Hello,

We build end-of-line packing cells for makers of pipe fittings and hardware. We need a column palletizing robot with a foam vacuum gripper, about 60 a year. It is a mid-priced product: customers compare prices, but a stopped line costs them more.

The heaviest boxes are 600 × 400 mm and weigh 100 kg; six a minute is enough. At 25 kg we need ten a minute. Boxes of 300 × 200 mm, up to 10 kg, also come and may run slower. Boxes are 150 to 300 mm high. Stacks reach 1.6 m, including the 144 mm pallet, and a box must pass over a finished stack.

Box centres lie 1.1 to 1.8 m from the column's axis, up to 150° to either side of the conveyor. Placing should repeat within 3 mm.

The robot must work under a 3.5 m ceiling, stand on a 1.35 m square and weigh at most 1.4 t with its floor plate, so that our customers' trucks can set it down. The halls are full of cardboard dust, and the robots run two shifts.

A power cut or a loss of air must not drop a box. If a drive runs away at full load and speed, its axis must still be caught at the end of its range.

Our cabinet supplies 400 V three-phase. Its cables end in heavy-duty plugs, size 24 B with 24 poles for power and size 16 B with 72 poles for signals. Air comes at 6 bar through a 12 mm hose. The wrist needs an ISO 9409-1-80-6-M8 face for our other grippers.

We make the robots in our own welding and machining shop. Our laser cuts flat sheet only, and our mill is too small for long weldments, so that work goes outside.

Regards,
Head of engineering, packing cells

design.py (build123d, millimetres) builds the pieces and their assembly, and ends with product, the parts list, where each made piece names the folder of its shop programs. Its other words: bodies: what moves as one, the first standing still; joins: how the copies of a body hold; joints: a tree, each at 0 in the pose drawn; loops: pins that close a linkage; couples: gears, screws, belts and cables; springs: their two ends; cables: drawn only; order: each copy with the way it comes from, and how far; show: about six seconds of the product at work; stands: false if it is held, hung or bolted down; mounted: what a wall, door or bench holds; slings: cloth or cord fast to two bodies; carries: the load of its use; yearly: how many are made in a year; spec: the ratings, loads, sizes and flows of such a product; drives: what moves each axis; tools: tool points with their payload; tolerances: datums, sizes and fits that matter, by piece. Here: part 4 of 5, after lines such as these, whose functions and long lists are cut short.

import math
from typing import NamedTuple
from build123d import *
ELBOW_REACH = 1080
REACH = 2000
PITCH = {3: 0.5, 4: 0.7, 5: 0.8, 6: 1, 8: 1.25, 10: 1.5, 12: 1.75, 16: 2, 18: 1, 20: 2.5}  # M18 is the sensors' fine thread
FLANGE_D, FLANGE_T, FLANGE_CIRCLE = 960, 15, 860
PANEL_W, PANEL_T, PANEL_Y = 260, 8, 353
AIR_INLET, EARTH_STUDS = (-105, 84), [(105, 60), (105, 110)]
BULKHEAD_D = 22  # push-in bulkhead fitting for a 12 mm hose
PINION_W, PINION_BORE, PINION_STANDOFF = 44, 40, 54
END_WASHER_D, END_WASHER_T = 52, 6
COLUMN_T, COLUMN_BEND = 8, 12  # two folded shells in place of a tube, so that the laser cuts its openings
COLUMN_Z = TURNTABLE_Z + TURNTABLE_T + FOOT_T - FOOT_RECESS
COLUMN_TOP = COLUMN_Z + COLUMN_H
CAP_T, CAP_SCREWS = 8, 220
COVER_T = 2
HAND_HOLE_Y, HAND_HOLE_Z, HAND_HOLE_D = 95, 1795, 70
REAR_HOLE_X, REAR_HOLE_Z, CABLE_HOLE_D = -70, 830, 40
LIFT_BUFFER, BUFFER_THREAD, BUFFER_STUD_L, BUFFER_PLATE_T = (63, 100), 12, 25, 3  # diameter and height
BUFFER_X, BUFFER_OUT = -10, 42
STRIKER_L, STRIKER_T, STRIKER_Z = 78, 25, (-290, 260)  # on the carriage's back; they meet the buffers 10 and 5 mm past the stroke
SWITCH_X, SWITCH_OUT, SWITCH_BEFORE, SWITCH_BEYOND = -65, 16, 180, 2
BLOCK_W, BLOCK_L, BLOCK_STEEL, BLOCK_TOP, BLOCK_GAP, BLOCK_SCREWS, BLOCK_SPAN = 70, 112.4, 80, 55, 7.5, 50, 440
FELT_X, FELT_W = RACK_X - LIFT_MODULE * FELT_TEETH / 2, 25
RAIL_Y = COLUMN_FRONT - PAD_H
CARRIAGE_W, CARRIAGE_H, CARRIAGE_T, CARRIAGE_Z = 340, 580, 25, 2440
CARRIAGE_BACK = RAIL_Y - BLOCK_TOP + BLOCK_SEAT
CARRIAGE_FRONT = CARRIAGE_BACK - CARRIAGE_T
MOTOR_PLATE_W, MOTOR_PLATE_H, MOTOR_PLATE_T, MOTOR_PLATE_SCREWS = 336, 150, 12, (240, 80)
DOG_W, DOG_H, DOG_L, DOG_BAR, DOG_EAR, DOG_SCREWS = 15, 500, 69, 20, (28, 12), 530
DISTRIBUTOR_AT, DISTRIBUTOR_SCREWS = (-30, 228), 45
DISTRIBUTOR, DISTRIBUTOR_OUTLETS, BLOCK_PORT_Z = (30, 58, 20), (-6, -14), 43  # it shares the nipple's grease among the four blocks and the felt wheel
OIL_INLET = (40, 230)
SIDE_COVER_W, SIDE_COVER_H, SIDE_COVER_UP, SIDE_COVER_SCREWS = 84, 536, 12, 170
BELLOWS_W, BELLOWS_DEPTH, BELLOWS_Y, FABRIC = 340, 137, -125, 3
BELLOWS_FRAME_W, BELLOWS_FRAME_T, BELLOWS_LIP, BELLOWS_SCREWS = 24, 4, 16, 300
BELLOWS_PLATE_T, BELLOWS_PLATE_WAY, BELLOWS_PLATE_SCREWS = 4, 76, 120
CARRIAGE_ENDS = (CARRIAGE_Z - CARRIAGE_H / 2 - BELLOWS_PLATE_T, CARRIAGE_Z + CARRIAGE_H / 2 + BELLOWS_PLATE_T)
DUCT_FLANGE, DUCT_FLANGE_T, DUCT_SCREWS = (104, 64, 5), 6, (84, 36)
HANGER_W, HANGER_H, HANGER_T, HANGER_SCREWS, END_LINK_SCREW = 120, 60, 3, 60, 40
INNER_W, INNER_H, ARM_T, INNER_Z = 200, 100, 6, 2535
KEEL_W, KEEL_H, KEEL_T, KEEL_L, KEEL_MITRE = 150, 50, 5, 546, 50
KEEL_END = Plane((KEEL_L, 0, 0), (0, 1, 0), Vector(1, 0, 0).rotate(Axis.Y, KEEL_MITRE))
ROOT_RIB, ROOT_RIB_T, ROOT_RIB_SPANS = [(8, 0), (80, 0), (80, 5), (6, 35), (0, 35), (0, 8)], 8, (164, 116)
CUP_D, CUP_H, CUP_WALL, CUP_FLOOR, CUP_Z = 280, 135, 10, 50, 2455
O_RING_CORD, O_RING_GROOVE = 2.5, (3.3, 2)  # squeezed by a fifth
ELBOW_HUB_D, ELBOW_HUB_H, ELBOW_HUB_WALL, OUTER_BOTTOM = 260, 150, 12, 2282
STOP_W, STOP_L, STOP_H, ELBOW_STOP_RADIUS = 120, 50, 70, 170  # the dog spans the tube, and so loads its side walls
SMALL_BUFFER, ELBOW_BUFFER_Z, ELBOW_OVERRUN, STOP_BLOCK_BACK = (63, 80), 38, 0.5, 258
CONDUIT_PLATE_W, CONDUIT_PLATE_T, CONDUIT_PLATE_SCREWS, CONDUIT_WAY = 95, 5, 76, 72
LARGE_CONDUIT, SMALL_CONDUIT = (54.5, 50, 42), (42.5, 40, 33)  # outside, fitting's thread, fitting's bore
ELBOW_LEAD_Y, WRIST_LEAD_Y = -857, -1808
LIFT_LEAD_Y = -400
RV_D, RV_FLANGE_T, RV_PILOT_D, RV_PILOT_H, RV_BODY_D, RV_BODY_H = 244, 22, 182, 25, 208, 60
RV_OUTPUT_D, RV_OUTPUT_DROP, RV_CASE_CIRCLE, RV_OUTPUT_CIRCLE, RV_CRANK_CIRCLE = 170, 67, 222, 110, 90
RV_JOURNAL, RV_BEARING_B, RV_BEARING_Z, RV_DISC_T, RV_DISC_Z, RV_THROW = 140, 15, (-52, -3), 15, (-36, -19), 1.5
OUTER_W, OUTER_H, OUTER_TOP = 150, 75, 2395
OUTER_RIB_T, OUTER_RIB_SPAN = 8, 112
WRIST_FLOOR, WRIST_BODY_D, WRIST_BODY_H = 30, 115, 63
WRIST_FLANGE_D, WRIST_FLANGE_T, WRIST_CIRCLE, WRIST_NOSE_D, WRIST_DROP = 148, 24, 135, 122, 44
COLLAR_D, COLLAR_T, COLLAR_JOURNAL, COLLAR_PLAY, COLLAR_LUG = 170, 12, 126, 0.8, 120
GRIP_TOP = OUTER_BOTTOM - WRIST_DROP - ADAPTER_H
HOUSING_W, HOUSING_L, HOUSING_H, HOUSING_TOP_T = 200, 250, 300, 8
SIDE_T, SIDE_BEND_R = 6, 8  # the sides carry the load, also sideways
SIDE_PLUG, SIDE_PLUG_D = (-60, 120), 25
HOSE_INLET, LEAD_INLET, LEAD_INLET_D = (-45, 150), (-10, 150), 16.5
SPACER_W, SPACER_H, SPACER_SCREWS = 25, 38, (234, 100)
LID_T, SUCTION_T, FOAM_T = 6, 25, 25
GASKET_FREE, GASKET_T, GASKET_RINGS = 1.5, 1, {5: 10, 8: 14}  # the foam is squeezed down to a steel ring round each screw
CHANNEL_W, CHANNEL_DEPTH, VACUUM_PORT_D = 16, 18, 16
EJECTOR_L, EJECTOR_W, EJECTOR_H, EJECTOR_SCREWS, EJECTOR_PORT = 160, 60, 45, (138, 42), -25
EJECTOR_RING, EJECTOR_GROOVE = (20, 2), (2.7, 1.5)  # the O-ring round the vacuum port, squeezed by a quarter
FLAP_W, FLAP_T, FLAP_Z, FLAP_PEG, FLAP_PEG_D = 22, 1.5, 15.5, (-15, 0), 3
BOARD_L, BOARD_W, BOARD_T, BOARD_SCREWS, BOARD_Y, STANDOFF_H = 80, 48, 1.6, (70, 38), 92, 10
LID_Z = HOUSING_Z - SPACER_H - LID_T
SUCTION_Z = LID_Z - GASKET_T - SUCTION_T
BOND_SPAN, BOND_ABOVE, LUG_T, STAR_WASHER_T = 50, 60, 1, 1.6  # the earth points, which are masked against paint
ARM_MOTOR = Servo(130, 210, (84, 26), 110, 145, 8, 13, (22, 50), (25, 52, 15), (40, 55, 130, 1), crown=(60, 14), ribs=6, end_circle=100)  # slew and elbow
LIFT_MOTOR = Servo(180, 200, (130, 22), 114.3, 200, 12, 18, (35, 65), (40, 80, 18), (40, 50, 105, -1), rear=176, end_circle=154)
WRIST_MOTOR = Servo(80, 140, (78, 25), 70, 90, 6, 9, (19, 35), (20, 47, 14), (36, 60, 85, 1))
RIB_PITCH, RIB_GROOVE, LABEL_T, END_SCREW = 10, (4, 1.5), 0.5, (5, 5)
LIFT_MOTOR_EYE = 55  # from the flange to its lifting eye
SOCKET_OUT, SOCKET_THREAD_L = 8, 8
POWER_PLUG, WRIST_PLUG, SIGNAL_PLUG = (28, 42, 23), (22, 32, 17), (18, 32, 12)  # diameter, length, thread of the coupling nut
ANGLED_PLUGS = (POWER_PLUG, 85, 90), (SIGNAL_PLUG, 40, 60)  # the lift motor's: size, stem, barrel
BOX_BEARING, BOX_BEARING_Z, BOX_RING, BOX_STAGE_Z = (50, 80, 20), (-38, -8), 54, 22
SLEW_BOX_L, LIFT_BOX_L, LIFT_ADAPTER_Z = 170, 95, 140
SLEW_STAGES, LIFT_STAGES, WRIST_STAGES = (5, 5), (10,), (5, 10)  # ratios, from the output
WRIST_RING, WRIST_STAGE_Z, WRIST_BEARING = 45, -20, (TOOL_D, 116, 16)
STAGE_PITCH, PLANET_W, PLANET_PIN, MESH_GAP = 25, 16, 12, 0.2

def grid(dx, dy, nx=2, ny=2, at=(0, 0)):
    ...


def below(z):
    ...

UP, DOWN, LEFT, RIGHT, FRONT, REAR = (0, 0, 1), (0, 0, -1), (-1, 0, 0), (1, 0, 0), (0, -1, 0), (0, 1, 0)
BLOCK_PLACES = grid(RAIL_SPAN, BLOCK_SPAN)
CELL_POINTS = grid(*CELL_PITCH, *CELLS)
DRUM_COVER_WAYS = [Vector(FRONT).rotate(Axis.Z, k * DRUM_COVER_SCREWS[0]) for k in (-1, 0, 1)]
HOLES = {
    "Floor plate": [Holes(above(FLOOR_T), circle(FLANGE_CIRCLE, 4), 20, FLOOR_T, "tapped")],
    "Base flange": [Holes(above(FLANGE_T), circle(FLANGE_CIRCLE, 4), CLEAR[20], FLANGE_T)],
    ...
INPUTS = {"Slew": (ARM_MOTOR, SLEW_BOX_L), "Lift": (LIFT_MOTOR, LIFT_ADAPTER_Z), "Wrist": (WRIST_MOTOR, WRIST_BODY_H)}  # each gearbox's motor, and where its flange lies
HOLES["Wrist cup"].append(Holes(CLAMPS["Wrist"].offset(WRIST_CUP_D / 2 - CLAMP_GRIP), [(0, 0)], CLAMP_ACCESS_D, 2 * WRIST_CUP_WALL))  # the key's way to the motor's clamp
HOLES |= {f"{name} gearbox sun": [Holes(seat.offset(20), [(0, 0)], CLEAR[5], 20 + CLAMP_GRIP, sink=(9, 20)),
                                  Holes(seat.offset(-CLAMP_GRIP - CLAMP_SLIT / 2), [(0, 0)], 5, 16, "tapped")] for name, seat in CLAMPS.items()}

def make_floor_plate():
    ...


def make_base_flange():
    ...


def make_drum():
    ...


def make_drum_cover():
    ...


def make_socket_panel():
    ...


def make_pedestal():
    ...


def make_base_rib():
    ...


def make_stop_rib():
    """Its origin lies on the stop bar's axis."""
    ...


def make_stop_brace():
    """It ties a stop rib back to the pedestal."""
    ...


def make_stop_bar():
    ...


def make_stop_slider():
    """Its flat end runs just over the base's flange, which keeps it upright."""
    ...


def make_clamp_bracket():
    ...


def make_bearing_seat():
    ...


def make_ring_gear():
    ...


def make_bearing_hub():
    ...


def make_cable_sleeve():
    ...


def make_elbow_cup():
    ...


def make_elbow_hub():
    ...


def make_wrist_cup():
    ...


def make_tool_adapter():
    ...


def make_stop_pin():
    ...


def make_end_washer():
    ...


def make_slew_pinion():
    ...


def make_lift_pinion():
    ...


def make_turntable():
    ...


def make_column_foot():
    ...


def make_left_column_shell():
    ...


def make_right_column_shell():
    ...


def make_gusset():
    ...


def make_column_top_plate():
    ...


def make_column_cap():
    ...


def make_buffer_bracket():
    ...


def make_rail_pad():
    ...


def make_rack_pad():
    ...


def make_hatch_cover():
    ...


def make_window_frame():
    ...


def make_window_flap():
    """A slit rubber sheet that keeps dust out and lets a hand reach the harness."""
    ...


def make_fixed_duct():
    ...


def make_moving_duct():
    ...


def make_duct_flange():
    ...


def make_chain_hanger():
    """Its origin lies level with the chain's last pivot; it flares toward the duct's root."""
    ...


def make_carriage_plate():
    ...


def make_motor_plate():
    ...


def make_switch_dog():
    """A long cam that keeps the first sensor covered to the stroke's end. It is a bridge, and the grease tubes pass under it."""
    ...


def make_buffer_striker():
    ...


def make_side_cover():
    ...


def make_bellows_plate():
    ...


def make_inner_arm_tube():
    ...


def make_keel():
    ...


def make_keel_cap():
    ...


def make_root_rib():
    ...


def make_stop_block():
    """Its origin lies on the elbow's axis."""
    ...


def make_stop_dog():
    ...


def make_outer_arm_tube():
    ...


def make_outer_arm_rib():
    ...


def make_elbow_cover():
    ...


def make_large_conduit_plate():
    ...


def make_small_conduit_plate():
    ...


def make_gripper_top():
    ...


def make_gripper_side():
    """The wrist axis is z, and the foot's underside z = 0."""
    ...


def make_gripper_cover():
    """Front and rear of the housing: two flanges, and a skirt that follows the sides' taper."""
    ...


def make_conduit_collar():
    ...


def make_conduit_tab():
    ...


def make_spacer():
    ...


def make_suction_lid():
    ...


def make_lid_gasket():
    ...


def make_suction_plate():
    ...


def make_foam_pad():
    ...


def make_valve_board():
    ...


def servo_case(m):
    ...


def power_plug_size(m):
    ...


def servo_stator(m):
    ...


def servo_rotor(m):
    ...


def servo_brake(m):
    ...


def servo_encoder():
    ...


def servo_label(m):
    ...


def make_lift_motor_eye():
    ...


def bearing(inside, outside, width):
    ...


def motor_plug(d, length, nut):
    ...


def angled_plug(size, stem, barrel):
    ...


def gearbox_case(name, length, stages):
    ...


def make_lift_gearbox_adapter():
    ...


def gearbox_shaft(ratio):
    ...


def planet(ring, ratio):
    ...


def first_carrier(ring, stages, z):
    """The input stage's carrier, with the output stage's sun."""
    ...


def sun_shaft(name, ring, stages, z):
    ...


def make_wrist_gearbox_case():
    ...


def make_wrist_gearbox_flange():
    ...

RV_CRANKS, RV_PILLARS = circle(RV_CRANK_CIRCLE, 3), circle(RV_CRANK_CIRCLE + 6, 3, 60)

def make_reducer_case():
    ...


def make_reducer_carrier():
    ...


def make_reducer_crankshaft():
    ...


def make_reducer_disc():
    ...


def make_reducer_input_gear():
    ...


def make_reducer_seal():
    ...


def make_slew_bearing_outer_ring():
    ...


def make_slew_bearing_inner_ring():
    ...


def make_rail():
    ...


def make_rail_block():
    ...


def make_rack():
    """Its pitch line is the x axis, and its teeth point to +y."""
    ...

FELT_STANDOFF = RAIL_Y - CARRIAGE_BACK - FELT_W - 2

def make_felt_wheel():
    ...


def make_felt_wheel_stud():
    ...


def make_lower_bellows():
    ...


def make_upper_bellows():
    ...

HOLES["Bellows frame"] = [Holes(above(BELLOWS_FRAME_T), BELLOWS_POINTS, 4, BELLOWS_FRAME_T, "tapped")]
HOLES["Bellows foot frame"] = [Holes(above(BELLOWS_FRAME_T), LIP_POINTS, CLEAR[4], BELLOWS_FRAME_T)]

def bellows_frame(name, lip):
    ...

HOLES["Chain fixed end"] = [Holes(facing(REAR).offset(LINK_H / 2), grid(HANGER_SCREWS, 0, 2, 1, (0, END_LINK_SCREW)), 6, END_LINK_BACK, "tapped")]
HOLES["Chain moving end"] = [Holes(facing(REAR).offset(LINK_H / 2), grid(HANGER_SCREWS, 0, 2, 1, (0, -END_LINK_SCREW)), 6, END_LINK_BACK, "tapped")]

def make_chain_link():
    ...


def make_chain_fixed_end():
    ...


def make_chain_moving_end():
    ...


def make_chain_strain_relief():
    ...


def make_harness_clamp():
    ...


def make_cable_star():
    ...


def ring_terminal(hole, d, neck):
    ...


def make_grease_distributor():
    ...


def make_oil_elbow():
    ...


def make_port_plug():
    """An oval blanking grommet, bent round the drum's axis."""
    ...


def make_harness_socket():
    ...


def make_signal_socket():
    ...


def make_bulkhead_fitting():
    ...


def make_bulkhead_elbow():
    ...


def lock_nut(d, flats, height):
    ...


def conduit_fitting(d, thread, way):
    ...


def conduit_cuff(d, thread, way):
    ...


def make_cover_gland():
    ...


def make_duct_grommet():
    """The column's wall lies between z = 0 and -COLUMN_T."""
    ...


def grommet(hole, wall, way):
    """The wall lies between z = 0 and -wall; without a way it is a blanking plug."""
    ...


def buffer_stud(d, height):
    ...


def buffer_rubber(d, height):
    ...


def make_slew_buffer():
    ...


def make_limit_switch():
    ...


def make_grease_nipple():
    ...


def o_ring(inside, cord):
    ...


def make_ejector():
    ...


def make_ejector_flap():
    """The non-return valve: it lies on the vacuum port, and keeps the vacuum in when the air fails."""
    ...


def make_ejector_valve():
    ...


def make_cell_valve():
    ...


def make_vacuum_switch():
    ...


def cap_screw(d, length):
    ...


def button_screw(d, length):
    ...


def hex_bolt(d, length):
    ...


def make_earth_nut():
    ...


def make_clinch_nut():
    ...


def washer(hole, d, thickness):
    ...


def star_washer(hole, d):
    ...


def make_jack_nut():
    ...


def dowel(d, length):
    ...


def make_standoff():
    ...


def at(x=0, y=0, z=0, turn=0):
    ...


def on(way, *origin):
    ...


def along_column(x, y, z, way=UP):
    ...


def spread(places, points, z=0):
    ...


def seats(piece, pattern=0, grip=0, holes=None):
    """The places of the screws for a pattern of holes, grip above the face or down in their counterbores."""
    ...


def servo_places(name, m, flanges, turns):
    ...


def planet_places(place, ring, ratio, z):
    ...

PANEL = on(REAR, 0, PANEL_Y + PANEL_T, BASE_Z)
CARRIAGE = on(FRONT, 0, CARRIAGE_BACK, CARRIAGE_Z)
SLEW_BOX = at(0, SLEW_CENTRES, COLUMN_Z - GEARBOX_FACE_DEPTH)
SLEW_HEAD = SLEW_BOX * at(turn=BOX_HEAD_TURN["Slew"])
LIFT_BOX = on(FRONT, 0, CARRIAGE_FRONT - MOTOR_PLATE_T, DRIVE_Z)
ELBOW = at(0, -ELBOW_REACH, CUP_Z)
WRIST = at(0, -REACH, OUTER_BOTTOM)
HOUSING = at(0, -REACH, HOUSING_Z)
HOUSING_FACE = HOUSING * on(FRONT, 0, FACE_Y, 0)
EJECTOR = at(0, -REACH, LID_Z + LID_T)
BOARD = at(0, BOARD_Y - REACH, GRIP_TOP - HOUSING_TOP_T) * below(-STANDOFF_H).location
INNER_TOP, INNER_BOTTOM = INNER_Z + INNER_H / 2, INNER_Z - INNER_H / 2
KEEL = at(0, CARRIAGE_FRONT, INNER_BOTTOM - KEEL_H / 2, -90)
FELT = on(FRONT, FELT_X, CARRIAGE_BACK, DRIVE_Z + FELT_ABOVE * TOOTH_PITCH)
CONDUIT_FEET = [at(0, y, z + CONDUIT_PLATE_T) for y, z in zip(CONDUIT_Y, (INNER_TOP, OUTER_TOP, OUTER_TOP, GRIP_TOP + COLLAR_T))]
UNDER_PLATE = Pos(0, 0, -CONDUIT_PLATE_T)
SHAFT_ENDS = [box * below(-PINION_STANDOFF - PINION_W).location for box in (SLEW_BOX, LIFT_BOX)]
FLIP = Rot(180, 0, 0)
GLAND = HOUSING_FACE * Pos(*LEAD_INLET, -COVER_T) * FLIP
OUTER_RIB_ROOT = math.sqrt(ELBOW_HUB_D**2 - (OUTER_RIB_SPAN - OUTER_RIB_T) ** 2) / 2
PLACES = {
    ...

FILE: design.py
    "Lower bellows": [at(0, BELLOWS_Y, COLUMN_Z + BELLOWS_FRAME_T)],
    "Upper bellows": [at(0, BELLOWS_Y, CARRIAGE_ENDS[1] + BELLOWS_FRAME_T)],
    "Bellows frame": [at(0, BELLOWS_Y, z) for z in (CARRIAGE_ENDS[0] - BELLOWS_FRAME_T, CARRIAGE_ENDS[1], COLUMN_TOP - BELLOWS_FRAME_T)],
    "Bellows plate": [at(0, BELLOWS_Y, z) for z in (CARRIAGE_ENDS[0], CARRIAGE_ENDS[1] - BELLOWS_PLATE_T)],
    "Slew gearbox case": [SLEW_HEAD],
    "Slew gearbox shaft": [SLEW_BOX],
    "Slew gearbox bearing": [SLEW_BOX * Pos(0, 0, z) for z in BOX_BEARING_Z],
    "Slew gearbox planet": [p for k, ratio in enumerate(SLEW_STAGES) for p in planet_places(SLEW_BOX, BOX_RING, ratio, BOX_STAGE_Z + k * STAGE_PITCH)],
    "Slew gearbox carrier": [SLEW_BOX],
    "Slew gearbox sun": [SLEW_HEAD],
    "Slew pinion": [SLEW_BOX * Pos(0, 0, -PINION_STANDOFF - PINION_W)],
    "End washer": SHAFT_ENDS,
    "Pinion screw": [end * Pos(0, 0, END_WASHER_T) for end in SHAFT_ENDS],
    "Rail block": [along_column(x, RAIL_Y, CARRIAGE_Z + z, (0, 0, -z)) for x, z in BLOCK_PLACES],
    "Carriage plate": [CARRIAGE],
    "Switch dog": [Plane((SWITCH_X + DOG_W / 2, CARRIAGE_BACK, CARRIAGE_Z), UP, LEFT).location],
    "Buffer striker": [at(BUFFER_X, CARRIAGE_BACK, CARRIAGE_Z + z) for z in STRIKER_Z],
    "Grease distributor": [CARRIAGE * Pos(*DISTRIBUTOR_AT)],
    "Side cover": [Plane((s * CARRIAGE_W / 2, CARRIAGE_BACK - CARRIAGE_T / 2, CARRIAGE_Z + SIDE_COVER_UP), (0, 0, -s), (s, 0, 0)).location for s in (-1, 1)],
    "Oil elbow": [CARRIAGE * Pos(*OIL_INLET) * Rot(0, 180, 90),
                  *[Plane((x, RAIL_Y - BLOCK_PORT_Z, CARRIAGE_Z + z), (0, x * z, 0), (0, 0, -z)).offset(BLOCK_L / 2).location for x, z in BLOCK_PLACES]],
    "Felt wheel stud": [FELT],
    "Felt wheel": [FELT * Pos(0, 0, -FELT_STANDOFF - FELT_W)],
    "Motor plate": [LIFT_BOX * Pos(0, 0, -MOTOR_PLATE_T)],
    "Lift gearbox case": [LIFT_BOX],
    "Lift gearbox adapter": [LIFT_BOX],
    "Lift gearbox shaft": [LIFT_BOX],
    "Lift gearbox bearing": [LIFT_BOX * Pos(0, 0, z) for z in BOX_BEARING_Z],
    "Lift gearbox planet": planet_places(LIFT_BOX, BOX_RING, LIFT_STAGES[0], BOX_STAGE_Z),
    "Lift gearbox sun": [LIFT_BOX],
    "Lift pinion": [LIFT_BOX * Pos(0, 0, -PINION_STANDOFF - PINION_W)],

    "Inner arm tube": [at(0, CARRIAGE_FRONT, INNER_Z, -90)],
    "Keel": [KEEL],
    "Keel cap": [KEEL * KEEL_END.location],
    "Root rib": [Plane(((s * span + up * ROOT_RIB_T) / 2, CARRIAGE_FRONT, z), FRONT, (-up, 0, 0)).location
                 for up, span, z in zip((1, -1), ROOT_RIB_SPANS, (INNER_TOP, INNER_BOTTOM - KEEL_H)) for s in (-1, 1)],
    "Elbow cup": [ELBOW],
    "Motor O-ring": [ELBOW * Pos(0, 0, CUP_FLOOR - O_RING_GROOVE[1] / 2)],
    "Reducer O-ring": [ELBOW * Pos(0, 0, O_RING_GROOVE[1] / 2)],
    "Stop block": [at(0, -ELBOW_REACH, INNER_BOTTOM - STOP_H)],
    "Stop dog": [at(0, -ELBOW_REACH - ELBOW_STOP_RADIUS, OUTER_TOP, 90)],
    "Reducer case": [ELBOW],
    "Reducer carrier": [ELBOW],
    "Reducer bearing": [ELBOW * Pos(0, 0, z) for z in RV_BEARING_Z],
    "Reducer crankshaft": spread([ELBOW], RV_CRANKS),
    "Reducer disc": [ELBOW * Pos(s * RV_THROW, 0, z) for s, z in zip((1, -1), RV_DISC_Z)],
    "Reducer input gear": [ELBOW],
    "Reducer seal": [ELBOW * Pos(0, 0, -RV_BODY_H)],
    "Elbow hub": [at(0, -ELBOW_REACH, OUTER_BOTTOM)],
    "Elbow cover": [at(0, -ELBOW_REACH, OUTER_BOTTOM - COVER_T)],
    "Outer arm tube": [at(0, -ELBOW_REACH, OUTER_TOP - OUTER_H / 2, -90)],
    "Outer arm rib": [on(LEFT, (s * OUTER_RIB_SPAN + OUTER_RIB_T) / 2, -ELBOW_REACH - OUTER_RIB_ROOT, OUTER_TOP - OUTER_H) for s in (-1, 1)],
    "Wrist cup": [WRIST],
    "Arm grommet": [on(RIGHT, INNER_W / 2, LIFT_LEAD_Y, INNER_Z), at(0, ELBOW_LEAD_Y, INNER_TOP), at(0, WRIST_LEAD_Y, OUTER_TOP)],
    "Large conduit fitting": CONDUIT_FEET[:2],
    "Small conduit fitting": CONDUIT_FEET[2:],
    "Large conduit cuff": CONDUIT_FEET[:2],
    "Small conduit cuff": CONDUIT_FEET[2:],
    "Large conduit nut": [foot * UNDER_PLATE for foot in CONDUIT_FEET[:2]],
    "Small conduit nut": [foot * UNDER_PLATE for foot in CONDUIT_FEET[2:]],
    "Large conduit plate": [foot * UNDER_PLATE for foot in CONDUIT_FEET[:2]],
    "Small conduit plate": [CONDUIT_FEET[2] * UNDER_PLATE],
    "Wrist gearbox case": [WRIST],
    "Wrist gearbox flange": [WRIST],
    "Wrist gearbox bearing": [WRIST * Pos(0, 0, 6 - WRIST_DROP)],
    "Wrist gearbox output planet": planet_places(WRIST, WRIST_RING, WRIST_STAGES[0], WRIST_STAGE_Z),
    "Wrist gearbox input planet": planet_places(WRIST, WRIST_RING, WRIST_STAGES[1], WRIST_STAGE_Z + STAGE_PITCH),
    "Wrist gearbox carrier": [WRIST],
    "Wrist gearbox sun": [WRIST],
    "Tool adapter": [at(0, -REACH, GRIP_TOP)],
    "Gripper top": [at(0, -REACH, GRIP_TOP - HOUSING_TOP_T)],
    "Conduit collar": [at(0, -REACH, GRIP_TOP)],
    "Conduit tab": [at(0, -REACH, GRIP_TOP + COLLAR_T)],
    "Gripper side": [HOUSING * at(turn=a) for a in (0, 180)],
    "Gripper cover": [HOUSING * at(turn=a) for a in (0, 180)],
    "Side plug": [HOUSING * at(turn=a) * on(RIGHT, HOUSING_W / 2, *SIDE_PLUG) for a in (0, 180)],
    "Cover gland": [GLAND],
    "Gland nut": [GLAND * Pos(0, 0, -COVER_T)],
    "Hose elbow": [HOUSING_FACE * Pos(*HOSE_INLET)],
    "Bulkhead nut": [PANEL * Pos(*AIR_INLET, -PANEL_T), HOUSING_FACE * Pos(*HOSE_INLET, -COVER_T)],
    "Spacer": spread([EJECTOR], grid(SPACER_SCREWS[0], 0, 2, 1)),
    "Suction lid": [at(0, -REACH, LID_Z)],
    "Lid gasket": [at(0, -REACH, LID_Z - (GASKET_T + GASKET_FREE) / 2)],
    "Suction plate": [at(0, -REACH, SUCTION_Z)],
    "Foam pad": [at(0, -REACH, SUCTION_Z - FOAM_T)],
    "Cell valve": spread([at(0, -REACH, SUCTION_Z)], CELL_POINTS, SUCTION_T - CHANNEL_DEPTH),
    "Ejector": [EJECTOR],
    "Ejector O-ring": [EJECTOR * Pos(0, 0, EJECTOR_GROOVE[1] / 2)],
    "Ejector flap": [EJECTOR * Pos(0, 0, FLAP_Z)],
    "Ejector valve": spread([EJECTOR], grid(50, 0, 2, 1, (EJECTOR_PORT, 0)), EJECTOR_H),
    "Vacuum switch": [EJECTOR * at(0, EJECTOR_W / 2 + 10, 6, 90)],
    "Valve board": [BOARD],
    **servo_places("Arm motor", ARM_MOTOR, [SLEW_HEAD * Pos(0, 0, SLEW_BOX_L), ELBOW * Pos(0, 0, CUP_FLOOR)], (180, 90)),
    **servo_places("Lift motor", LIFT_MOTOR, [LIFT_BOX * Pos(0, 0, LIFT_ADAPTER_Z)], (-90,)),
    **servo_places("Wrist motor", WRIST_MOTOR, [WRIST * Pos(0, 0, WRIST_BODY_H)], (90,)),
}
MOTORS = {"slew": (ARM_MOTOR, PLACES["Arm motor case"][0]), "lift": (LIFT_MOTOR, PLACES["Lift motor case"][0]),
          "elbow": (ARM_MOTOR, PLACES["Arm motor case"][1]), "wrist": (WRIST_MOTOR, PLACES["Wrist motor case"][0])}
SOCKETS = {axis: [case * on(RIGHT, m.frame / 2 + SOCKET_OUT, 0, z) for z in m.socket_z] for axis, (m, case) in MOTORS.items()}
PLACES |= {
    "Power plug": [SOCKETS[axis][0] for axis in ("slew", "elbow")],
    "Signal plug": [SOCKETS[axis][1] for axis in ("slew", "elbow", "wrist")],
    "Angled power plug": SOCKETS["lift"][:1],
    "Angled signal plug": SOCKETS["lift"][1:],
    "Wrist power plug": [SOCKETS["wrist"][0]],
    "Lift motor eye": [MOTORS["lift"][1] * on(RIGHT, LIFT_MOTOR.frame / 2, 0, LIFT_MOTOR_EYE)],
    "Base washer": seats("Floor plate", 0, FLANGE_T),
    "Base bolt": seats("Floor plate", 0, FLANGE_T + 3),
    "Socket screw": seats("Socket panel", 0, 4),
    "Earth bolt": seats("Socket panel", 1),
    "Drum cover screw": [p for k in range(len(DRUM_COVER_WAYS)) for p in seats("Drum", k, COVER_T)],
    "Stop bar screw": seats("Stop rib")[:1],
    "Stop pin screw": seats("Stop pin"),
    "Ring gear dowel": seats("Bearing seat", 2, -18),
    "Jack screw": seats("Column foot", 6, 10),
    "Jack nut": seats("Column foot", 6),
    "Bond washer": seats("Clamp bracket", 1)[2:] + [p * FLIP for p in seats("Inner arm tube", 3, -ARM_T) + seats("Outer arm tube", 1, -ARM_T)],
    "Bearing screw": seats("Slew bearing outer ring"),
    "Ring gear screw": seats("Ring gear"),
    "Turntable screw": seats("Turntable"),
    "Sleeve screw": seats("Cable sleeve"),
    "Foot dowel": seats("Turntable", 2, -17),
    "Foot screw": seats("Column foot"),
    "Gearbox bolt": seats("Slew gearbox case") + seats("Motor plate"),
    "Clamp screw": [place for name in INPUTS for place in seats(f"{name} gearbox sun")],
    "Input gear screw": [ELBOW * below(RV_BEARING_Z[1]).location],
    "Rail screw": seats("Rail"),
    "Rack screw": seats("Rack"),
    "Rack dowel": seats("Rack pad", 1, -15),
    "Limit switch": seats("Left column shell", 2),
    "Lift buffer stud": seats("Buffer bracket"),
    "Lift buffer": seats("Buffer bracket"),
    "Small buffer": [p for k in range(2) for p in seats("Stop block", k)],
    "Cap screw": seats("Column top plate", 0, CAP_T),
    "Hatch screw": seats("Left column shell", 0, COVER_T) + seats("Left column shell", 1, 2 * COVER_T),
    "Harness clamp screw": seats("Harness clamp")[2:4] + seats("Harness clamp")[6:],
    "Duct screw": seats("Left column shell", 3, DUCT_FLANGE_T) + seats("Inner arm tube", 2, DUCT_FLANGE_T),
    "Chain screw": seats("Chain fixed end", 0, HANGER_T) + seats("Chain moving end", 0, HANGER_T),
    "Bellows end screw": seats("Bellows foot frame") + seats("Bellows frame", 0, CAP_T)[4:],
    "Bellows frame screw": seats("Bellows frame", 0, BELLOWS_PLATE_T)[:2] + [p * FLIP for p in seats("Bellows frame", 0, -BELLOWS_FRAME_T - BELLOWS_PLATE_T)[2:4]],
    "Block screw": seats("Carriage plate"),
    "Motor plate washer": seats("Carriage plate", 1, MOTOR_PLATE_T),
    "Motor plate bolt": seats("Carriage plate", 1, MOTOR_PLATE_T + 2),
    "Mesh dowel": seats("Carriage plate", 6, -18),
    "Dog screw": seats("Switch dog"),
    "Distributor screw": seats("Carriage plate", 2),
    "Grease nipple": seats("Carriage plate", 4) + seats("Elbow cup", 2)[:1] + seats("Bearing seat", 3),
    "Grease outlet washer": seats("Elbow cup", 2)[1:],
    "Grease outlet screw": seats("Elbow cup", 2, 1.6)[1:],
    "Bellows plate screw": [p for k in range(2) for p in seats("Carriage plate", k, BELLOWS_PLATE_T, "Carriage ends")],
    "Side cover screw": [p for k in range(2) for p in seats("Carriage plate", k, COVER_T, "Carriage sides")],
    "Reducer case screw": seats("Elbow cup"),
    "Reducer output screw": seats("Elbow hub"),
    "Elbow dowel": seats("Reducer case", 1, -10) + seats("Reducer carrier", 1, -10),
    "Elbow cover screw": seats("Elbow hub", 1, COVER_T),
    "Conduit plate screw": seats("Inner arm tube", 0, CONDUIT_PLATE_T) + seats("Outer arm tube", 0, CONDUIT_PLATE_T),
    "Wrist gearbox screw": seats("Wrist gearbox case"),
    "Tool dowel": seats("Wrist gearbox flange", 1, -10) + seats("Tool adapter", 2, -10),
    "Tool screw": seats("Tool adapter"),
    "Gripper top screw": seats("Tool adapter", 1, HOUSING_TOP_T),
    "Tab screw": seats("Conduit collar", 0, CONDUIT_PLATE_T),
    "Collar stop screw": seats("Gripper top"),
    "Standoff": seats("Gripper top", 1),
    "Board screw": seats("Gripper top", 1, STANDOFF_H + BOARD_T),
    "Gripper cover screw": seats("Gripper cover", 0, SIDE_T) + seats("Gripper cover", 1, SIDE_T),
    "Clinch nut": [seat * FLIP for cover in (0, 2) for side in (0, 1) for seat in seats("Gripper cover", side, -COVER_T)[cover:cover + 2]],
    "Small gasket ring": seats("Suction plate", 0) + seats("Suction plate", 1),
    "Large gasket ring": seats("Suction plate", 2),
    "Lid screw": seats("Suction plate", 0, GASKET_T + LID_T),
    "Ejector screw": seats("Suction plate", 1, GASKET_T + LID_T + EJECTOR_H),
    "Spacer screw": seats("Suction plate", 2, GASKET_T + LID_T + SPACER_H + SIDE_T),
}
PLACES["Small buffer stud"] = PLACES["Small buffer"]
PLACES["Bond terminal"] = [seat * at(z=STAR_WASHER_T, turn=turn) for seat, turn in zip(PLACES["Bond washer"], (90, 90, 0, 180, 180))]
PLACES["Bond screw"] = [seat * at(z=STAR_WASHER_T + LUG_T) for seat in PLACES["Bond washer"]]


def placed(name, piece):
    return [place * piece for place in PLACES[name]]


if __name__ == "__main__":
    assembly = Compound(children=[
        PLACES["Floor plate"][0] * make_floor_plate(),  # Floor plate-1
        PLACES["Base flange"][0] * make_base_flange(),  # Base flange-1
        PLACES["Drum"][0] * make_drum(),  # Drum-1
        PLACES["Port plug"][0] * make_port_plug(),  # Port plug-1
        PLACES["Socket panel"][0] * make_socket_panel(),  # Socket panel-1
        PLACES["Pedestal"][0] * make_pedestal(),  # Pedestal-1
        *placed("Base rib", make_base_rib()),  # Base rib
        *placed("Stop rib", make_stop_rib()),  # Stop rib
        *placed("Stop brace", make_stop_brace()),  # Stop brace
        PLACES["Stop bar"][0] * make_stop_bar(),  # Stop bar-1
        PLACES["Stop slider"][0] * make_stop_slider(),  # Stop slider-1
        *placed("Slew buffer", make_slew_buffer()),  # Slew buffer
        PLACES["Drum cover"][0] * make_drum_cover(),  # Drum cover-1
        PLACES["Bearing seat"][0] * make_bearing_seat(),  # Bearing seat-1
        PLACES["Harness socket"][0] * make_harness_socket(),  # Harness socket-1
        PLACES["Signal socket"][0] * make_signal_socket(),  # Signal socket-1
        PLACES["Air inlet"][0] * make_bulkhead_fitting(),  # Air inlet-1
        *placed("Earth washer", star_washer(8.4, 15)),  # Earth washer
        *placed("Earth terminal", ring_terminal(8.4, 15, 13.7)),  # Earth terminal
        *placed("Earth nut", make_earth_nut()),  # Earth nut
        PLACES["Slew bearing outer ring"][0] * make_slew_bearing_outer_ring(),  # Slew bearing outer ring-1
        PLACES["Slew bearing inner ring"][0] * make_slew_bearing_inner_ring(),  # Slew bearing inner ring-1
        PLACES["Ring gear"][0] * make_ring_gear(),  # Ring gear-1
        PLACES["Bearing hub"][0] * make_bearing_hub(),  # Bearing hub-1
        PLACES["Turntable"][0] * make_turntable(),  # Turntable-1
        PLACES["Cable sleeve"][0] * make_cable_sleeve(),  # Cable sleeve-1
        PLACES["Column foot"][0] * make_column_foot(),  # Column foot-1
        PLACES["Stop pin"][0] * make_stop_pin(),  # Stop pin-1
        PLACES["Left column shell"][0] * make_left_column_shell(),  # Left column shell-1
        PLACES["Right column shell"][0] * make_right_column_shell(),  # Right column shell-1
        *placed("Gusset", make_gusset()),  # Gusset
        PLACES["Column top plate"][0] * make_column_top_plate(),  # Column top plate-1
        PLACES["Column cap"][0] * make_column_cap(),  # Column cap-1
        *placed("Buffer bracket", make_buffer_bracket()),  # Buffer bracket
        *placed("Rail pad", make_rail_pad()),  # Rail pad
        PLACES["Rack pad"][0] * make_rack_pad(),  # Rack pad-1
        *placed("Rail", make_rail()),  # Rail
        PLACES["Rack"][0] * make_rack(),  # Rack-1
        PLACES["Hatch cover"][0] * make_hatch_cover(),  # Hatch cover-1
        PLACES["Window flap"][0] * make_window_flap(),  # Window flap-1
        PLACES["Window frame"][0] * make_window_frame(),  # Window frame-1
        PLACES["Hand hole plug"][0] * grommet(HAND_HOLE_D, COLUMN_T, 0),  # Hand hole plug-1
        PLACES["Column grommet"][0] * grommet(CABLE_HOLE_D, COLUMN_T, 33),  # Column grommet-1
        *placed("Harness clamp", make_harness_clamp()),  # Harness clamp
        *placed("Clamp bracket", make_clamp_bracket()),  # Clamp bracket
        *placed("Cable star", make_cable_star()),  # Cable star
        PLACES["Duct grommet"][0] * make_duct_grommet(),  # Duct grommet-1
        *placed("Duct flange", make_duct_flange()),  # Duct flange
        PLACES["Fixed duct"][0] * make_fixed_duct(),  # Fixed duct-1
        PLACES["Moving duct"][0] * make_moving_duct(),  # Moving duct-1
        *placed("Chain hanger", make_chain_hanger()),  # Chain hanger
        PLACES["Chain fixed end"][0] * make_chain_fixed_end(),  # Chain fixed end-1
        *placed("Chain link", make_chain_link()),  # Chain link
        PLACES["Chain moving end"][0] * make_chain_moving_end(),  # Chain moving end-1
        *placed("Chain strain relief", make_chain_strain_relief()),  # Chain strain relief
        PLACES["Bellows foot frame"][0] * bellows_frame("Bellows foot frame", BELLOWS_LIP),  # Bellows foot frame-1
        PLACES["Lower bellows"][0] * make_lower_bellows(),  # Lower bellows-1
        PLACES["Upper bellows"][0] * make_upper_bellows(),  # Upper bellows-1
        *placed("Bellows frame", bellows_frame("Bellows frame", 0)),  # Bellows frame
        *placed("Bellows plate", make_bellows_plate()),  # Bellows plate
        PLACES["Slew gearbox case"][0] * gearbox_case("Slew", SLEW_BOX_L, SLEW_STAGES),  # Slew gearbox case-1
        PLACES["Slew gearbox shaft"][0] * gearbox_shaft(SLEW_STAGES[0]),  # Slew gearbox shaft-1
        *placed("Slew gearbox bearing", bearing(*BOX_BEARING)),  # Slew gearbox bearing
        *placed("Slew gearbox planet", planet(BOX_RING, SLEW_STAGES[0])),  # Slew gearbox planet
        PLACES["Slew gearbox carrier"][0] * first_carrier(BOX_RING, SLEW_STAGES, BOX_STAGE_Z),  # Slew gearbox carrier-1
        PLACES["Slew gearbox sun"][0] * sun_shaft("Slew", BOX_RING, SLEW_STAGES, BOX_STAGE_Z),  # Slew gearbox sun-1
        PLACES["Slew pinion"][0] * make_slew_pinion(),  # Slew pinion-1
        *placed("End washer", make_end_washer()),  # End washer
        *placed("Pinion screw", cap_screw(12, 30)),  # Pinion screw
        *placed("Rail block", make_rail_block()),  # Rail block
        PLACES["Carriage plate"][0] * make_carriage_plate(),  # Carriage plate-1
        PLACES["Switch dog"][0] * make_switch_dog(),  # Switch dog-1
        *placed("Buffer striker", make_buffer_striker()),  # Buffer striker
        PLACES["Grease distributor"][0] * make_grease_distributor(),  # Grease distributor-1
        *placed("Side cover", make_side_cover()),  # Side cover
        *placed("Oil elbow", make_oil_elbow()),  # Oil elbow
        PLACES["Felt wheel stud"][0] * make_felt_wheel_stud(),  # Felt wheel stud-1
        PLACES["Felt wheel"][0] * make_felt_wheel(),  # Felt wheel-1
        PLACES["Motor plate"][0] * make_motor_plate(),  # Motor plate-1
        PLACES["Lift gearbox case"][0] * gearbox_case("Lift", LIFT_BOX_L, LIFT_STAGES),  # Lift gearbox case-1
        PLACES["Lift gearbox adapter"][0] * make_lift_gearbox_adapter(),  # Lift gearbox adapter-1
        PLACES["Lift gearbox shaft"][0] * gearbox_shaft(LIFT_STAGES[0]),  # Lift gearbox shaft-1
        *placed("Lift gearbox bearing", bearing(*BOX_BEARING)),  # Lift gearbox bearing
        *placed("Lift gearbox planet", planet(BOX_RING, LIFT_STAGES[0])),  # Lift gearbox planet
        PLACES["Lift gearbox sun"][0] * sun_shaft("Lift", BOX_RING, LIFT_STAGES, BOX_STAGE_Z),  # Lift gearbox sun-1
        PLACES["Lift pinion"][0] * make_lift_pinion(),  # Lift pinion-1
        PLACES["Inner arm tube"][0] * make_inner_arm_tube(),  # Inner arm tube-1
        PLACES["Keel"][0] * make_keel(),  # Keel-1
        PLACES["Keel cap"][0] * make_keel_cap(),  # Keel cap-1
        *placed("Root rib", make_root_rib()),  # Root rib
        PLACES["Elbow cup"][0] * make_elbow_cup(),  # Elbow cup-1
        PLACES["Motor O-ring"][0] * o_ring(ARM_MOTOR.pilot, O_RING_CORD),  # Motor O-ring-1
        PLACES["Reducer O-ring"][0] * o_ring(RV_PILOT_D, O_RING_CORD),  # Reducer O-ring-1
        PLACES["Stop block"][0] * make_stop_block(),  # Stop block-1
        PLACES["Stop dog"][0] * make_stop_dog(),  # Stop dog-1
        PLACES["Reducer case"][0] * make_reducer_case(),  # Reducer case-1
        PLACES["Reducer carrier"][0] * make_reducer_carrier(),  # Reducer carrier-1
        *placed("Reducer bearing", bearing(RV_JOURNAL, RV_OUTPUT_D, RV_BEARING_B)),  # Reducer bearing
        *placed("Reducer crankshaft", make_reducer_crankshaft()),  # Reducer crankshaft
        *placed("Reducer disc", make_reducer_disc()),  # Reducer disc
        PLACES["Reducer input gear"][0] * make_reducer_input_gear(),  # Reducer input gear-1
        PLACES["Reducer seal"][0] * make_reducer_seal(),  # Reducer seal-1
        PLACES["Elbow hub"][0] * make_elbow_hub(),  # Elbow hub-1
        PLACES["Elbow cover"][0] * make_elbow_cover(),  # Elbow cover-1
        PLACES["Outer arm tube"][0] * make_outer_arm_tube(),  # Outer arm tube-1
        *placed("Outer arm rib", make_outer_arm_rib()),  # Outer arm rib
        PLACES["Wrist cup"][0] * make_wrist_cup(),  # Wrist cup-1
        *placed("Arm grommet", grommet(CABLE_HOLE_D, ARM_T, 33)),  # Arm grommet
        *placed("Large conduit fitting", conduit_fitting(*LARGE_CONDUIT)),  # Large conduit fitting
        *placed("Small conduit fitting", conduit_fitting(*SMALL_CONDUIT)),  # Small conduit fitting
        *placed("Large conduit cuff", conduit_cuff(*LARGE_CONDUIT)),  # Large conduit cuff
        *placed("Small conduit cuff", conduit_cuff(*SMALL_CONDUIT)),  # Small conduit cuff
        *placed("Large conduit nut", lock_nut(LARGE_CONDUIT[1], 60, 7)),  # Large conduit nut
        *placed("Small conduit nut", lock_nut(SMALL_CONDUIT[1], 50, 7)),  # Small conduit nut
        *placed("Large conduit plate", make_large_conduit_plate()),  # Large conduit plate
        PLACES["Small conduit plate"][0] * make_small_conduit_plate(),  # Small conduit plate-1
        PLACES["Wrist gearbox case"][0] * make_wrist_gearbox_case(),  # Wrist gearbox case-1
        PLACES["Wrist gearbox flange"][0] * make_wrist_gearbox_flange(),  # Wrist gearbox flange-1
        PLACES["Wrist gearbox bearing"][0] * bearing(*WRIST_BEARING),  # Wrist gearbox bearing-1
        *placed("Wrist gearbox output planet", planet(WRIST_RING, WRIST_STAGES[0])),  # Wrist gearbox output planet
        *placed("Wrist gearbox input planet", planet(WRIST_RING, WRIST_STAGES[1])),  # Wrist gearbox input planet
        PLACES["Wrist gearbox carrier"][0] * first_carrier(WRIST_RING, WRIST_STAGES, WRIST_STAGE_Z),  # Wrist gearbox carrier-1
        PLACES["Wrist gearbox sun"][0] * sun_shaft("Wrist", WRIST_RING, WRIST_STAGES, WRIST_STAGE_Z),  # Wrist gearbox sun-1
        PLACES["Tool adapter"][0] * make_tool_adapter(),  # Tool adapter-1
        PLACES["Gripper top"][0] * make_gripper_top(),  # Gripper top-1
        PLACES["Conduit collar"][0] * make_conduit_collar(),  # Conduit collar-1
        PLACES["Conduit tab"][0] * make_conduit_tab(),  # Conduit tab-1
        *placed("Gripper side", make_gripper_side()),  # Gripper side
        *placed("Gripper cover", make_gripper_cover()),  # Gripper cover
        *placed("Side plug", grommet(SIDE_PLUG_D, SIDE_T, 0)),  # Side plug
        PLACES["Cover gland"][0] * make_cover_gland(),  # Cover gland-1
        PLACES["Gland nut"][0] * lock_nut(16, 22, 5),  # Gland nut-1
        PLACES["Hose elbow"][0] * make_bulkhead_elbow(),  # Hose elbow-1
        *placed("Bulkhead nut", lock_nut(BULKHEAD_D, 27, 5)),  # Bulkhead nut
        *placed("Spacer", make_spacer()),  # Spacer
        PLACES["Suction lid"][0] * make_suction_lid(),  # Suction lid-1
        PLACES["Lid gasket"][0] * make_lid_gasket(),  # Lid gasket-1
        PLACES["Suction plate"][0] * make_suction_plate(),  # Suction plate-1
        PLACES["Foam pad"][0] * make_foam_pad(),  # Foam pad-1
        *placed("Cell valve", make_cell_valve()),  # Cell valve
        PLACES["Ejector"][0] * make_ejector(),  # Ejector-1
        PLACES["Ejector O-ring"][0] * o_ring(*EJECTOR_RING),  # Ejector O-ring-1
        PLACES["Ejector flap"][0] * make_ejector_flap(),  # Ejector flap-1
        *placed("Ejector valve", make_ejector_valve()),  # Ejector valve
        PLACES["Vacuum switch"][0] * make_vacuum_switch(),  # Vacuum switch-1
        PLACES["Valve board"][0] * make_valve_board(),  # Valve board-1
        *placed("Arm motor case", servo_case(ARM_MOTOR)),  # Arm motor case
        *placed("Arm motor stator", servo_stator(ARM_MOTOR)),  # Arm motor stator
        *placed("Arm motor rotor", servo_rotor(ARM_MOTOR)),  # Arm motor rotor
        *placed("Arm motor bearing", bearing(*ARM_MOTOR.bearing)),  # Arm motor bearing
        *placed("Arm motor brake", servo_brake(ARM_MOTOR)),  # Arm motor brake
        *placed("Arm motor encoder", servo_encoder()),  # Arm motor encoder
        *placed("Arm motor screw", cap_screw(8, 25)),  # Arm motor screw
        *placed("Arm motor label", servo_label(ARM_MOTOR)),  # Arm motor label
        *placed("Arm motor end screw", button_screw(*END_SCREW)),  # Arm motor end screw
        PLACES["Lift motor case"][0] * servo_case(LIFT_MOTOR),  # Lift motor case-1
        PLACES["Lift motor stator"][0] * servo_stator(LIFT_MOTOR),  # Lift motor stator-1
        PLACES["Lift motor rotor"][0] * servo_rotor(LIFT_MOTOR),  # Lift motor rotor-1
        *placed("Lift motor bearing", bearing(*LIFT_MOTOR.bearing)),  # Lift motor bearing
        PLACES["Lift motor brake"][0] * servo_brake(LIFT_MOTOR),  # Lift motor brake-1
        PLACES["Lift motor encoder"][0] * servo_encoder(),  # Lift motor encoder-1
        *placed("Lift motor screw", cap_screw(12, 35)),  # Lift motor screw
        PLACES["Lift motor label"][0] * servo_label(LIFT_MOTOR),  # Lift motor label-1
        *placed("Lift motor end screw", button_screw(*END_SCREW)),  # Lift motor end screw
        PLACES["Wrist motor case"][0] * servo_case(WRIST_MOTOR),  # Wrist motor case-1
        PLACES["Wrist motor stator"][0] * servo_stator(WRIST_MOTOR),  # Wrist motor stator-1
        PLACES["Wrist motor rotor"][0] * servo_rotor(WRIST_MOTOR),  # Wrist motor rotor-1
        *placed("Wrist motor bearing", bearing(*WRIST_MOTOR.bearing)),  # Wrist motor bearing
        PLACES["Wrist motor brake"][0] * servo_brake(WRIST_MOTOR),  # Wrist motor brake-1
        PLACES["Wrist motor encoder"][0] * servo_encoder(),  # Wrist motor encoder-1
        *placed("Wrist motor screw", cap_screw(6, 20)),  # Wrist motor screw
        PLACES["Wrist motor label"][0] * servo_label(WRIST_MOTOR),  # Wrist motor label-1
        *placed("Power plug", motor_plug(*POWER_PLUG)),  # Power plug
        *placed("Signal plug", motor_plug(*SIGNAL_PLUG)),  # Signal plug
        PLACES["Angled power plug"][0] * angled_plug(*ANGLED_PLUGS[0]),  # Angled power plug-1
        PLACES["Angled signal plug"][0] * angled_plug(*ANGLED_PLUGS[1]),  # Angled signal plug-1
        PLACES["Wrist power plug"][0] * motor_plug(*WRIST_PLUG),  # Wrist power plug-1
        PLACES["Lift motor eye"][0] * make_lift_motor_eye(),  # Lift motor eye-1
        *placed("Base washer", washer(21, 37, 3)),  # Base washer
        *placed("Base bolt", hex_bolt(20, 40)),  # Base bolt
        *placed("Socket screw", cap_screw(4, 12)),  # Socket screw
        *placed("Earth bolt", hex_bolt(8, 20)),  # Earth bolt
        *placed("Drum cover screw", button_screw(5, 8)),  # Drum cover screw
        PLACES["Stop bar screw"][0] * cap_screw(8, 45),  # Stop bar screw-1
        *placed("Stop pin screw", cap_screw(12, 40)),  # Stop pin screw
        PLACES["Ring gear dowel"][0] * dowel(12, 40),  # Ring gear dowel-1
        PLACES["Jack screw"][0] * hex_bolt(8, 35),  # Jack screw-1
        PLACES["Jack nut"][0] * make_jack_nut(),  # Jack nut-1
        *placed("Bond washer", star_washer(6.4, 11)),  # Bond washer
        *placed("Bond terminal", ring_terminal(6.4, 12, 13)),  # Bond terminal
        *placed("Bond screw", button_screw(6, 8)),  # Bond screw
        *placed("Bearing screw", cap_screw(12, 45)),  # Bearing screw
        *placed("Ring gear screw", cap_screw(12, 45)),  # Ring gear screw
        *placed("Turntable screw", cap_screw(12, 45)),  # Turntable screw
        *placed("Sleeve screw", cap_screw(5, 16)),  # Sleeve screw
        PLACES["Foot dowel"][0] * dowel(12, 40),  # Foot dowel-1
        *placed("Foot screw", cap_screw(16, 30)),  # Foot screw
        *placed("Gearbox bolt", cap_screw(10, 25)),  # Gearbox bolt
        *placed("Clamp screw", cap_screw(5, 16)),  # Clamp screw
        PLACES["Input gear screw"][0] * cap_screw(8, 16),  # Input gear screw-1
        *placed("Rail screw", cap_screw(8, 35)),  # Rail screw
        *placed("Rack screw", cap_screw(8, 35)),  # Rack screw
        *placed("Rack dowel", dowel(8, 40)),  # Rack dowel
        *placed("Limit switch", make_limit_switch()),  # Limit switch
        *placed("Lift buffer stud", buffer_stud(*LIFT_BUFFER)),  # Lift buffer stud
        *placed("Lift buffer", buffer_rubber(*LIFT_BUFFER)),  # Lift buffer
        *placed("Small buffer", buffer_rubber(*SMALL_BUFFER)),  # Small buffer
        *placed("Cap screw", button_screw(8, 20)),  # Cap screw
        *placed("Hatch screw", button_screw(5, 10)),  # Hatch screw
        *placed("Harness clamp screw", cap_screw(6, 50)),  # Harness clamp screw
        *placed("Duct screw", button_screw(6, 12)),  # Duct screw
        *placed("Chain screw", button_screw(6, 16)),  # Chain screw
        *placed("Bellows end screw", button_screw(4, 12)),  # Bellows end screw
        *placed("Bellows frame screw", button_screw(4, 8)),  # Bellows frame screw
        *placed("Block screw", cap_screw(8, 25)),  # Block screw
        *placed("Motor plate washer", washer(10.5, 20, 2)),  # Motor plate washer
        *placed("Motor plate bolt", hex_bolt(10, 30)),  # Motor plate bolt
        *placed("Mesh dowel", dowel(8, 30)),  # Mesh dowel
        *placed("Dog screw", button_screw(6, 25)),  # Dog screw
        *placed("Distributor screw", button_screw(6, 35)),  # Distributor screw
        *placed("Grease nipple", make_grease_nipple()),  # Grease nipple
        PLACES["Grease outlet washer"][0] * washer(6.4, 12, 1.6),  # Grease outlet washer-1
        PLACES["Grease outlet screw"][0] * cap_screw(6, 10),  # Grease outlet screw-1
        *placed("Bellows plate screw", button_screw(6, 12)),  # Bellows plate screw
        *placed("Side cover screw", button_screw(5, 8)),  # Side cover screw
        *placed("Reducer case screw", cap_screw(10, 70)),  # Reducer case screw
        *placed("Reducer output screw", cap_screw(12, 40)),  # Reducer output screw
        *placed("Elbow dowel", dowel(8, 18)),  # Elbow dowel
        *placed("Elbow cover screw", button_screw(4, 8)),  # Elbow cover screw
        *placed("Conduit plate screw", button_screw(5, 10)),  # Conduit plate screw
        *placed("Wrist gearbox screw", cap_screw(6, 35)),  # Wrist gearbox screw
        *placed("Tool dowel", dowel(8, 18)),  # Tool dowel
        *placed("Tool screw", cap_screw(8, 30)),  # Tool screw
        *placed("Gripper top screw", cap_screw(8, 25)),  # Gripper top screw
        *placed("Tab screw", button_screw(6, 16)),  # Tab screw
        PLACES["Collar stop screw"][0] * cap_screw(6, 8),  # Collar stop screw-1
        *placed("Standoff", make_standoff()),  # Standoff
        *placed("Board screw", button_screw(3, 6)),  # Board screw
        *placed("Gripper cover screw", button_screw(4, 10)),  # Gripper cover screw
        *placed("Clinch nut", make_clinch_nut()),  # Clinch nut
        *placed("Small gasket ring", washer(5.3, GASKET_RINGS[5], GASKET_T)),  # Small gasket ring
        *placed("Large gasket ring", washer(8.1, GASKET_RINGS[8], GASKET_T)),  # Large gasket ring
        *placed("Lid screw", button_screw(5, 16)),  # Lid screw
        *placed("Ejector screw", cap_screw(5, 60)),  # Ejector screw
        *placed("Spacer screw", cap_screw(8, 65)),  # Spacer screw
        *placed("Small buffer stud", buffer_stud(*SMALL_BUFFER)),  # Small buffer stud
    ])

# ======== Pieces

WHITE, YELLOW, BLACK = "#e8eaec paint", "#f7dc14 paint", "#141414 paint"
STEEL, STRONG_STEEL, BAR_ALUMINIUM, SHEET_ALUMINIUM = "mild steel S235", "structural steel S355", "aluminium 6061-T6", "aluminium 5052-H32"


def made(material, finish, *names):
    return {name: {"folder": name.lower().replace(" ", "_"), "material": material, "finish": finish} for name in names}


def thread(d, pitch, z0, z1, male=True):
    return {"male": male, "d": d, "pitch": pitch, "from": [0, 0, z0], "to": [0, 0, z1]}

def tapped(name):
    return [{"male": False, "d": h.d, "pitch": PITCH[h.d], "from": list(h.face.from_local_coords((x, y, 0))), "to": list(h.face.from_local_coords((x, y, -h.depth)))}
            for h in HOLES[name] if h.kind == "tapped" for x, y in h.points]


def bought(title, *parts):
    """The pieces of one unit: name, material, finish, grams, and threads if it has any."""
    return {name: {"bought": title, "material": material, "finish": finish, "grams": grams, **({"threads": threads[0]} if threads else {})}
            for name, material, finish, grams, *threads in parts}


def servo(name, m, title, brake, grams):
    parts = (("case", "aluminium", BLACK), ("stator", "electrical steel and copper", "copper"), ("rotor", "steel", "steel"),
             ("bearing", "bearing steel", "ground steel"), ("brake", "steel", "blackened steel"), ("encoder", "plastic", "green plastic"),
             ("label", "aluminium", "aluminium"), ("end screw", "steel", "zinc steel"), ("eye", "steel", "zinc steel"))
    pieces = bought(f"AC servo motor frame {m.frame}, {title}, 400 V, with thermal protector, 24 V spring brake of {brake} N m and multi-turn absolute encoder",
                    *[(f"{name} {part}", material, finish, g) for (part, material, finish), g in zip(parts, grams)])
    pieces[f"{name} rotor"]["threads"] = [thread(m.screw, PITCH[m.screw], *m.centre_hole, False)]
    foot = m.frame / 2 + SOCKET_OUT
    pieces[f"{name} case"]["threads"] = [{"male": True, "d": plug[2], "pitch": 1, "from": [foot, 0, z], "to": [foot + SOCKET_THREAD_L, 0, z]}
                                         for z, plug in zip(m.socket_z, (power_plug_size(m), SIGNAL_PLUG))]
    return pieces


def coupling_nut(plug):
    return [thread(plug[2], 1, 0, SOCKET_THREAD_L, False)]


# Blackened screws are class 10.9 or 12.9 and zinc-plated ones 8.8. All but the earth points, the grease outlet and those in plastic are set with
# medium thread locker. The dowels are m6 in H7 holes, with retaining compound.
STANDARD = {
    "Base bolt": ("ISO4017 M20x40", "zinc steel"),
    "Base washer": ("ISO7089 M20", "zinc steel"),
    "Socket screw": ("ISO4762 M4x12", "zinc steel"),
    "Earth bolt": ("ISO4017 M8x20", "zinc steel"),
    "Bond screw": ("ISO7380 M6x8", "zinc steel"),
    "Drum cover screw": ("ISO7380 M5x8", "zinc steel"),
    "Stop bar screw": ("ISO4762 M8x45", "zinc steel"),
    "Stop pin screw": ("ISO4762 M12x40", "blackened steel"),
    "Ring gear dowel": ("ISO2338 12x40", "ground steel"),
    "Jack screw": ("ISO4017 M8x35", "zinc steel"),
    "Jack nut": ("ISO4032 M8", "zinc steel"),
    "Earth nut": ("ISO7040 M8", "zinc steel"),
    "Bearing screw": ("ISO4762 M12x45", "blackened steel"),
    "Ring gear screw": ("ISO4762 M12x45", "blackened steel"),
    "Turntable screw": ("ISO4762 M12x45", "blackened steel"),
    "Sleeve screw": ("ISO4762 M5x16", "zinc steel"),
    "Foot dowel": ("ISO2338 12x40", "ground steel"),
    "Foot screw": ("ISO4762 M16x30", "zinc steel"),
    "Gearbox bolt": ("ISO4762 M10x25", "zinc steel"),
    "Pinion screw": ("ISO4762 M12x30", "blackened steel"),
    "Arm motor screw": ("ISO4762 M8x25", "blackened steel"),
    "Lift motor screw": ("ISO4762 M12x35", "blackened steel"),
    "Wrist motor screw": ("ISO4762 M6x20", "blackened steel"),
    "Rail screw": ("ISO4762 M8x35", "blackened steel"),
    "Rack screw": ("ISO4762 M8x35", "blackened steel"),
    "Rack dowel": ("ISO2338 8x40", "ground steel"),
    "Cap screw": ("ISO7380 M8x20", "zinc steel"),
    "Hatch screw": ("ISO7380 M5x10", "zinc steel"),
    "Harness clamp screw": ("ISO4762 M6x50", "zinc steel"),
    "Duct screw": ("ISO7380 M6x12", "zinc steel"),
    "Chain screw": ("ISO7380 M6x16", "zinc steel"),
    "Bellows end screw": ("ISO7380 M4x12", "zinc steel"),
    "Bellows frame screw": ("ISO7380 M4x8", "zinc steel"),
    "Block screw": ("ISO4762 M8x25", "blackened steel"),
    "Motor plate washer": ("ISO7089 M10", "zinc steel"),
    "Motor plate bolt": ("ISO4017 M10x30", "zinc steel"),
    "Mesh dowel": ("ISO2338 8x30", "ground steel"),
    "Dog screw": ("ISO7380 M6x25", "blackened steel"),
    "Distributor screw": ("ISO7380 M6x35", "blackened steel"),
    "Elbow dowel": ("ISO2338 8x18", "ground steel"),
    "Bellows plate screw": ("ISO7380 M6x12", "zinc steel"),
    "Side cover screw": ("ISO7380 M5x8", "zinc steel"),
    "Reducer case screw": ("ISO4762 M10x70", "blackened steel"),
    "Reducer output screw": ("ISO4762 M12x40", "blackened steel"),
    "Elbow cover screw": ("ISO7380 M4x8", "zinc steel"),
    "Grease outlet washer": ("NYLON M6", "white plastic"),
    "Grease outlet screw": ("ISO4762 M6x10", "zinc steel"),
    "Conduit plate screw": ("ISO7380 M5x10", "zinc steel"),
    "Wrist gearbox screw": ("ISO4762 M6x35", "blackened steel"),
    "Tool dowel": ("ISO2338 8x18", "ground steel"),
    "Tool screw": ("ISO4762 M8x30", "blackened steel"),
    "Gripper top screw": ("ISO4762 M8x25", "blackened steel"),
    "Tab screw": ("ISO7380 M6x16", "zinc steel"),
    "Collar stop screw": ("ISO4762 M6x8", "zinc steel"),
    "Cover gland": ("GLAND M16", "black plastic"),
    "Board screw": ("ISO7380 M3x6", "zinc steel"),
    "Gripper cover screw": ("ISO7380 M4x10", "zinc steel"),
    "Clamp screw": ("ISO4762 M5x16", "blackened steel"),
    "Input gear screw": ("ISO4762 M8x16", "blackened steel"),
    "Lid screw": ("ISO7380 M5x16", "zinc steel"),
    "Ejector screw": ("ISO4762 M5x60", "zinc steel"),
    "Spacer screw": ("ISO4762 M8x65", "blackened steel"),
    "Small gasket ring": ("ISO7089 M5", "zinc steel"),
    "Clinch nut": ("CLINCH M4", "zinc steel"),
}

PIECES = {
    **made(STEEL, WHITE, "Base flange", "Drum", "Socket panel", "Pedestal", "Base rib", "Stop rib", "Bearing seat", "Turntable", "Column foot", "Duct flange",
           "Left column shell", "Right column shell", "Gusset", "Column top plate", "Column cap", "Buffer bracket", "Rail pad", "Rack pad", "Hatch cover",
           "Window frame", "Fixed duct", "Moving duct", "Chain hanger", "Side cover", "Bellows plate", "Gripper top", "Gripper side", "Gripper cover",
           "Stop brace", "Drum cover", "Clamp bracket"),
    **made(STEEL, YELLOW, "Floor plate", "Carriage plate", "Inner arm tube", "Keel", "Keel cap", "Root rib", "Stop block", "Stop dog", "Outer arm tube",
           "Outer arm rib", "Elbow cover", "Buffer striker"),
    **made(STRONG_STEEL, WHITE, "Stop pin"),
    **made(STRONG_STEEL, YELLOW, "Elbow cup", "Elbow hub", "Wrist cup"),
    **made(STEEL, "blackened steel", "Motor plate", "Switch dog"),
    **made("steel C45", "blackened steel", "Bearing hub", "End washer", "Stop slider"),
    **made("alloy steel 42CrMo4", "steel", "Ring gear", "Stop bar"),
    **made("case-hardening steel 16MnCr5", "steel", "Slew pinion", "Lift pinion"),
    **made("acetal (POM)", "white plastic", "Cable sleeve", "Conduit collar"),
    **made(SHEET_ALUMINIUM, "aluminium", "Large conduit plate", "Small conduit plate", "Conduit tab", "Suction lid"),
    **made(BAR_ALUMINIUM, "aluminium", "Tool adapter", "Suction plate"),
    **made(BAR_ALUMINIUM, "#d8142c paint", "Spacer"),
    **made("rubber EPDM", "black rubber", "Window flap"),
    **made("foam", "black rubber", "Foam pad", "Lid gasket"),  # closed-cell EPDM, which gives a quarter at 90 kPa
    **made("FR4", "green plastic", "Valve board"),
    **servo("Arm motor", ARM_MOTOR, "2 kW, 6.4 N m, 3000 rpm", 12, (2400, 5000, 2400, 130, 1900, 60, 3, 2)),
    **servo("Lift motor", LIFT_MOTOR, "3.5 kW, 16.7 N m at 2000 rpm, 3000 rpm at most", 25, (4800, 8400, 4900, 370, 3500, 60, 3, 2, 42)),
    **servo("Wrist motor", WRIST_MOTOR, "750 W, 2.4 N m, 3000 rpm", 3.2, (700, 1300, 800, 100, 450, 60, 3)),
    **bought("servo power plug M23, 6 poles, 30 A, keyed", ("Power plug", "zinc", "black plastic", 70, coupling_nut(POWER_PLUG))),
    **bought("servo power plug M17, 7 poles, 14 A, keyed", ("Wrist power plug", "zinc", "black plastic", 32, coupling_nut(WRIST_PLUG))),
    **bought("angled servo power plug M23, 6 poles, 30 A, keyed", ("Angled power plug", "zinc", "black plastic", 160, coupling_nut(POWER_PLUG))),
    **bought("angled encoder plug M12, A-coded, 8 poles", ("Angled signal plug", "zinc", "black plastic", 45, coupling_nut(SIGNAL_PLUG))),
    **bought("encoder plug M12, A-coded, 8 poles", ("Signal plug", "zinc", "black plastic", 22, coupling_nut(SIGNAL_PLUG))),
    **bought("planetary gearbox size 142, 25:1, 650 N m, 3 arcmin",
             ("Slew gearbox case", "steel", "blackened steel", 10500, tapped("Slew gearbox case")), ("Slew gearbox shaft", "steel", "ground steel", 1900, tapped("Gearbox shaft")),
             ("Slew gearbox bearing", "bearing steel", "ground steel", 380), ("Slew gearbox planet", "steel", "steel", 140),
             ("Slew gearbox carrier", "steel", "steel", 450), ("Slew gearbox sun", "steel", "ground steel", 900, tapped("Slew gearbox sun"))),
    **bought("planetary gearbox size 142, 10:1, 450 N m, 3 arcmin",
             ("Lift gearbox case", "steel", "zinc steel", 7200, tapped("Lift gearbox case")), ("Lift gearbox adapter", "aluminium", BLACK, 1750, tapped("Lift gearbox adapter")),
             ("Lift gearbox shaft", "steel", "ground steel", 1900, tapped("Gearbox shaft")),
             ("Lift gearbox bearing", "bearing steel", "ground steel", 380), ("Lift gearbox planet", "steel", "steel", 210), ("Lift gearbox sun", "steel", "ground steel", 350, tapped("Lift gearbox sun"))),
    **bought("planetary gearbox size 110, 50:1, 330 N m, tilting moment 530 N m, 5 arcmin, output flange ISO 9409-1-80-6-M8",
             ("Wrist gearbox case", "steel", "zinc steel", 4800, tapped("Wrist gearbox case")), ("Wrist gearbox flange", "steel", "ground steel", 1250, tapped("Wrist gearbox flange")),
             ("Wrist gearbox bearing", "bearing steel", "ground steel", 320), ("Wrist gearbox output planet", "steel", "steel", 95),
             ("Wrist gearbox input planet", "steel", "steel", 140), ("Wrist gearbox carrier", "steel", "steel", 310), ("Wrist gearbox sun", "steel", "ground steel", 220, tapped("Wrist gearbox sun"))),
